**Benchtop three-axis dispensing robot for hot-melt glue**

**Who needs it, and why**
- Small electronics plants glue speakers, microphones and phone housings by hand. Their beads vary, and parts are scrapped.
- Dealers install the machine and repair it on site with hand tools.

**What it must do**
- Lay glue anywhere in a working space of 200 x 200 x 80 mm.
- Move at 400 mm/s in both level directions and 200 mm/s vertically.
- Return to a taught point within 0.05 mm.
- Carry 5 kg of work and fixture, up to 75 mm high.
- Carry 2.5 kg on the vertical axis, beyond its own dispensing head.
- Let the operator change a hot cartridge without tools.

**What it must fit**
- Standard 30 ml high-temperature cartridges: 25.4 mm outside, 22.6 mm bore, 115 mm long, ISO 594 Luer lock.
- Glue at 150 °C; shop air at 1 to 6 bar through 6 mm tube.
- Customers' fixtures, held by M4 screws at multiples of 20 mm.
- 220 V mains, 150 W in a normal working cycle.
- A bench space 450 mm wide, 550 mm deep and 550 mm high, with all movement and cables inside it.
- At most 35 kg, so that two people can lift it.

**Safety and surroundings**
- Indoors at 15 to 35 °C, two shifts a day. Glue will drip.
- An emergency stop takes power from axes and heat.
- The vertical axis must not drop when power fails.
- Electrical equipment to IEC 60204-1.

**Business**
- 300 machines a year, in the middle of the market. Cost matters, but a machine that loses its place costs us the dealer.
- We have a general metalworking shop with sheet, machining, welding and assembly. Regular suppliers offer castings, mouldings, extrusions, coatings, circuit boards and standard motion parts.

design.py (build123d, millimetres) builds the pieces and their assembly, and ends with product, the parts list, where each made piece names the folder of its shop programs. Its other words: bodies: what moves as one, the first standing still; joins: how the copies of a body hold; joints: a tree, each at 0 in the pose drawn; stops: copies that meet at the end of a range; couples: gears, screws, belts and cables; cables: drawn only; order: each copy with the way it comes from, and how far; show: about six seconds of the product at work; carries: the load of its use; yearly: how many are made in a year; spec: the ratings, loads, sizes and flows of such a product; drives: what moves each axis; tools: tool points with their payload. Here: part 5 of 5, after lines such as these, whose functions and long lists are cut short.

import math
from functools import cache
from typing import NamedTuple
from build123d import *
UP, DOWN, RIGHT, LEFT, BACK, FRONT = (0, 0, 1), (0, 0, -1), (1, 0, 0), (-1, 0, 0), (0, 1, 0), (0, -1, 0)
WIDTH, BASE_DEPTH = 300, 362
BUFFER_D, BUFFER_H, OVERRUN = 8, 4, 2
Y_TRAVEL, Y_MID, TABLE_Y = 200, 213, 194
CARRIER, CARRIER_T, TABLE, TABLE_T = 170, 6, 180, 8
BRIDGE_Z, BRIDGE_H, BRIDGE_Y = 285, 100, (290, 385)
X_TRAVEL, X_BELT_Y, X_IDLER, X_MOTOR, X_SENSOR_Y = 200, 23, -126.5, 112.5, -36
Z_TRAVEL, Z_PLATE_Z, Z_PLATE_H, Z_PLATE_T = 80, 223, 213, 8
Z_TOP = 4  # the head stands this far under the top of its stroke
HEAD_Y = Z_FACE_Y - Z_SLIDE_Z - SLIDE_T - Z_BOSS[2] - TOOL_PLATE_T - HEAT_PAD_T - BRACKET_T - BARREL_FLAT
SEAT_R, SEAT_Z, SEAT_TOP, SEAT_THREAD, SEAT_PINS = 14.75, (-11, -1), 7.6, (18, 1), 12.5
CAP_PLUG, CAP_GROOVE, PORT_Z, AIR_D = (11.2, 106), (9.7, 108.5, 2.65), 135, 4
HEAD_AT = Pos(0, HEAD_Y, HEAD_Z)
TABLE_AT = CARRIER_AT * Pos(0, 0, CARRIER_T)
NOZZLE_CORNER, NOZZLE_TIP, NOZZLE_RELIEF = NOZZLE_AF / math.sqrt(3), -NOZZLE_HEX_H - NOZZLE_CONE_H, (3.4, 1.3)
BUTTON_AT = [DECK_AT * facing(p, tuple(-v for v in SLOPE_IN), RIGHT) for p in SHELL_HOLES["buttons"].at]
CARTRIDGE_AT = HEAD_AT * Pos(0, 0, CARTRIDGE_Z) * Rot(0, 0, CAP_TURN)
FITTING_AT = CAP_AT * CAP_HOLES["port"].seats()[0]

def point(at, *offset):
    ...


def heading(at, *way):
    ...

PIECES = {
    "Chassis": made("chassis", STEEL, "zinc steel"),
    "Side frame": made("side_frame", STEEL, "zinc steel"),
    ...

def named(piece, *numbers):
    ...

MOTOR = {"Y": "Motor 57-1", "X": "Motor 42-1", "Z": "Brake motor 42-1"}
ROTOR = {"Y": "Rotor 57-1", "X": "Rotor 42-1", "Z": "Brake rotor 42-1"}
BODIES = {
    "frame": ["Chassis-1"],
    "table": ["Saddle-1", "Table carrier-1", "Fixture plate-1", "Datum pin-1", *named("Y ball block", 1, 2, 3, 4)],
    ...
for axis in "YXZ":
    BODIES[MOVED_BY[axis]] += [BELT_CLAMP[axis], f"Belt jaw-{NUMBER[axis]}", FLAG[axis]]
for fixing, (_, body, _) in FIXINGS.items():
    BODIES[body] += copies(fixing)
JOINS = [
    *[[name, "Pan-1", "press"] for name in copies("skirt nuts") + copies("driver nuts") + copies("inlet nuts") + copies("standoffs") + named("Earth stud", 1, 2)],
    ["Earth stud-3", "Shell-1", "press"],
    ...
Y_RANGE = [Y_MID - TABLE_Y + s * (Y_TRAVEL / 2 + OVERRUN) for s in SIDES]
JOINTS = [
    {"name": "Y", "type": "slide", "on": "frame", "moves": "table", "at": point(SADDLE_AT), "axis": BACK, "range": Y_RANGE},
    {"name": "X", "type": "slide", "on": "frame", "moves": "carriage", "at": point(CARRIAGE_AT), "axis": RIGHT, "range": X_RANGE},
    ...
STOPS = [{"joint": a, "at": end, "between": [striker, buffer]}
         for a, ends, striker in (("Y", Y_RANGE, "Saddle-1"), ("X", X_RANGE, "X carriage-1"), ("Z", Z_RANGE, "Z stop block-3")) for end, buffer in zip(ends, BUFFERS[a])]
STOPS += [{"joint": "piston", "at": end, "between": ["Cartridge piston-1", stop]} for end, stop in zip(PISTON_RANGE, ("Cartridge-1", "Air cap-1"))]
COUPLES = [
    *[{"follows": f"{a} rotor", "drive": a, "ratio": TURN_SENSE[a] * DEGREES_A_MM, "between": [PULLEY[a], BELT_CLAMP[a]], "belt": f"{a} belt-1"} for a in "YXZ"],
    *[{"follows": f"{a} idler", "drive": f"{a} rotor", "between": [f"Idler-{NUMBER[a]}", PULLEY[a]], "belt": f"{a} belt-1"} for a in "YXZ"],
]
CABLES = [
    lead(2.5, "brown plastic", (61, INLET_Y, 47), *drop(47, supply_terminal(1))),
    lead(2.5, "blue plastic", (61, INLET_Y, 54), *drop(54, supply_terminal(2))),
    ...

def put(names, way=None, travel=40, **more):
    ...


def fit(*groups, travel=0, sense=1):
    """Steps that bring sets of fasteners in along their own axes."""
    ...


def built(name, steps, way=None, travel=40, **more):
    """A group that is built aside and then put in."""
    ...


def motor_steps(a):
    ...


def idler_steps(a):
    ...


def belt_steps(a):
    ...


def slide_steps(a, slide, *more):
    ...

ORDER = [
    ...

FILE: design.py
    *built("shell", [put("Shell-1"), put(["Latching button-1", *named("Push button", 1, 2, 3)], heading(BUTTON_AT[0])), *fit("button nuts", travel=40),
                     put("Earth stud-3", RIGHT), put("Earth lug-4", LEFT), *fit("shell earth washer", "shell earth nut")], FRONT, 380), *fit("skirt screws"),
    put("Y cover-1", path=[[0, 0, 25], [0, -370, 0]]), *fit("Y cover end screws", "Y cover side screws"),
    put(named("Column duct", 1, 2), BACK, 60), *fit("duct screws"),
    *built("table", [put("Fixture plate-1"), put("Datum pin-1", UP), put("Table carrier-1", DOWN), *fit("table screws")], UP), *fit("table bolts"),
    put("Bridge housing-1", FRONT, 120), *fit("housing screws"), put("Front strip-1", FRONT), *fit("strip screws"),
    *built("lid", [put("Bridge lid-1"), *fit("lid nuts", "trough nuts"), put("Cable gland-2", BACK), *fit("lid gland nut"), put("Cable trough-1", BACK), *fit("trough screws")], BACK, 60),
    *fit("lid screws"),
    *built("Z plate", [put("Z plate-1"), *motor_steps("Z"), *idler_steps("Z"), put("Z rail-1", FRONT), *fit("Z rail screws"), put("Home sensor-4", FRONT), *fit("Z sensor screws", "Z grommets"),
                       *built("lower stop", [put("Z stop block-1"), put("Buffer-1", UP)], FRONT), *built("upper stop", [put("Z stop block-2"), put("Buffer-2", DOWN)], FRONT),
                       *fit("Z stop screws")], FRONT, 120),
    *fit("Z plate screws"), put("Z ball block-1", DOWN, 160), *belt_steps("Z"), *slide_steps("Z", "Z slide-1", put("Z stop block-3", BACK), *fit("Z dog screws")),
    put("Z housing-1", FRONT, 50), *fit("Z housing screws"),
    *built("hood", [put("Motor hood-1"), *fit("eye nut"), put("Cable gland-1", BACK), *fit("hood gland nut"),
                    *built("arm", [put("Cable arm-1"), *fit("arm nuts")], DOWN), *fit("arm screws")], BACK, 110), *fit("hood screws"),
    *fit("eye spacer"), put("Cable eye-1", UP), *fit("eye screw"),
    *built("tool plate", [put("Tool plate-1"), *fit("bracket pins")], FRONT), *fit("tool plate screws"), put("Heat pad-1", FRONT),
    *built("head", [
        put("Lower barrel-1"), put(named("Sleeve pin", 1, 2), DOWN), put("Insulating ring-1", UP, 70),
        *built("sleeve", [put("Heater sleeve-1"), put(["Heater-1", "Heater-2", "Thermistor-1", "Thermal fuse-1"], UP, 60)], UP, 70), *fit("sleeve screws"),
        put("Insulating ring-2", UP), *built("upper barrel", [put("Upper barrel-1"), *fit("ear pins")], UP, 60), put("Head bracket-1", BACK), *fit("barrel screws"),
        put("Nozzle seat-1", DOWN), put("Nozzle-1", DOWN)], FRONT),
    *fit("bracket screws", travel=80),
    *built("junction", [put("Connector block-1"), put("Heater socket-1", UP), put("Lead gland-1", DOWN)], LEFT), *fit("junction screws"),
    *built("cartridge", [
        put("Air cap-1"), put("Cap grip-1", UP), put("Cap seal-1", DOWN), put(["Air fitting-1", "Release collar-1"], heading(FITTING_AT)), put(named("Hook spacer", 1, 2), DOWN), put(named("Cap hook", 1, 2), DOWN), *fit("hook screws"),
        put(["Cartridge-1", "Cartridge piston-1"], DOWN, turn={"at": point(HEAD_AT), "axis": UP, "angle": 90})], UP, 130),
    put("Yoke-1", FRONT, 70), *fit("pivot screws"), put(["Knob-1", "Knob screw-1"], UP, 60),
    put("Heater plug-1", UP), put("Heater plug-2", BACK), put([*named("Cable tie", 1, 2), "Coil tie-1", *named("Loop strap", 1, 2)], in_place="tied"),
]

BEAD, SHOT = 30, 0.2
SHOW = [
    {"move": {"X": -X_TRAVEL / 2, "Y": Y_RANGE[0] + OVERRUN}, "seconds": 0.8},
    {"move": {"X": -BEAD, "Y": HEAD_Y - TABLE_Y - BEAD}, "seconds": 0.6},
    {"move": {"Z": Z_TOP - Z_TRAVEL}, "seconds": 0.6},
    *[{"move": {"X": i * BEAD, "Y": HEAD_Y - TABLE_Y + j * BEAD, "piston": -k * SHOT}, "seconds": 0.6, "steady": True}
      for k, (i, j) in enumerate(((1, -1), (1, 1), (-1, 1), (-1, -1)), 1)],
    {"move": {"Z": 0}, "seconds": 0.6},
    {"move": {"X": X_TRAVEL / 2, "Y": Y_RANGE[1] - OVERRUN}, "seconds": 0.8},
    {"move": {"X": 0, "Y": 0}, "seconds": 0.6},
]

product = {
    "name": "Benchtop three-axis dispensing robot",
    "yearly": 300,
    "pieces": PIECES,
    "bodies": BODIES,
    "joins": JOINS,
    "joints": JOINTS,
    "stops": STOPS,
    "couples": COUPLES,
    # Peak is the holding torque on the driver's current, at the pulley's 6.37 pitch radius; rated is what is left at full speed.
    "drives": [{"joint": a, "by": [MOTOR[a], ROTOR[a]], "rated": rated, "peak": peak, "speed": speed, "brake": a == "Z"}
               for a, rated, peak, speed in (("Y", 90, 150, 400), ("X", 50, 92, 400), ("Z", 62, 92, 200))],
    "tools": [{"on": "Nozzle-1", "at": point(HEAD_AT, 0, 0, SEAT_Z[0] + NOZZLE_TIP), "payload_kg": 2.5}, {"on": "Fixture plate-1", "at": point(TABLE_AT, 0, 0, TABLE_T), "payload_kg": 5}],
    "carries": [{"on": ["Fixture plate-1"], "newtons": 49}],
    "cables": CABLES,
    "order": ORDER,
    "show": SHOW,
    "spec": {"size": [WIDTH, BRIDGE_Y[1], 468], "grams": 28000, "volts": 220, "watts": 150, "hot": {name: 150 for name in named("Heater", 1, 2)}, "flows": [
        {"of": "air", "bar": 6, "in": point(FITTING_AT, 0, 0, 2), "out": point(HEAD_AT, 0, 0, CAP_PLUG[1] - 2), "bore": 2.5},
        {"of": "hot-melt glue", "bar": 6, "in": point(CARTRIDGE_AT, 0, 0, 30), "out": point(HEAD_AT, 0, 0, SEAT_Z[0] + NOZZLE_TIP + 1), "bore": 0.5}]},
}
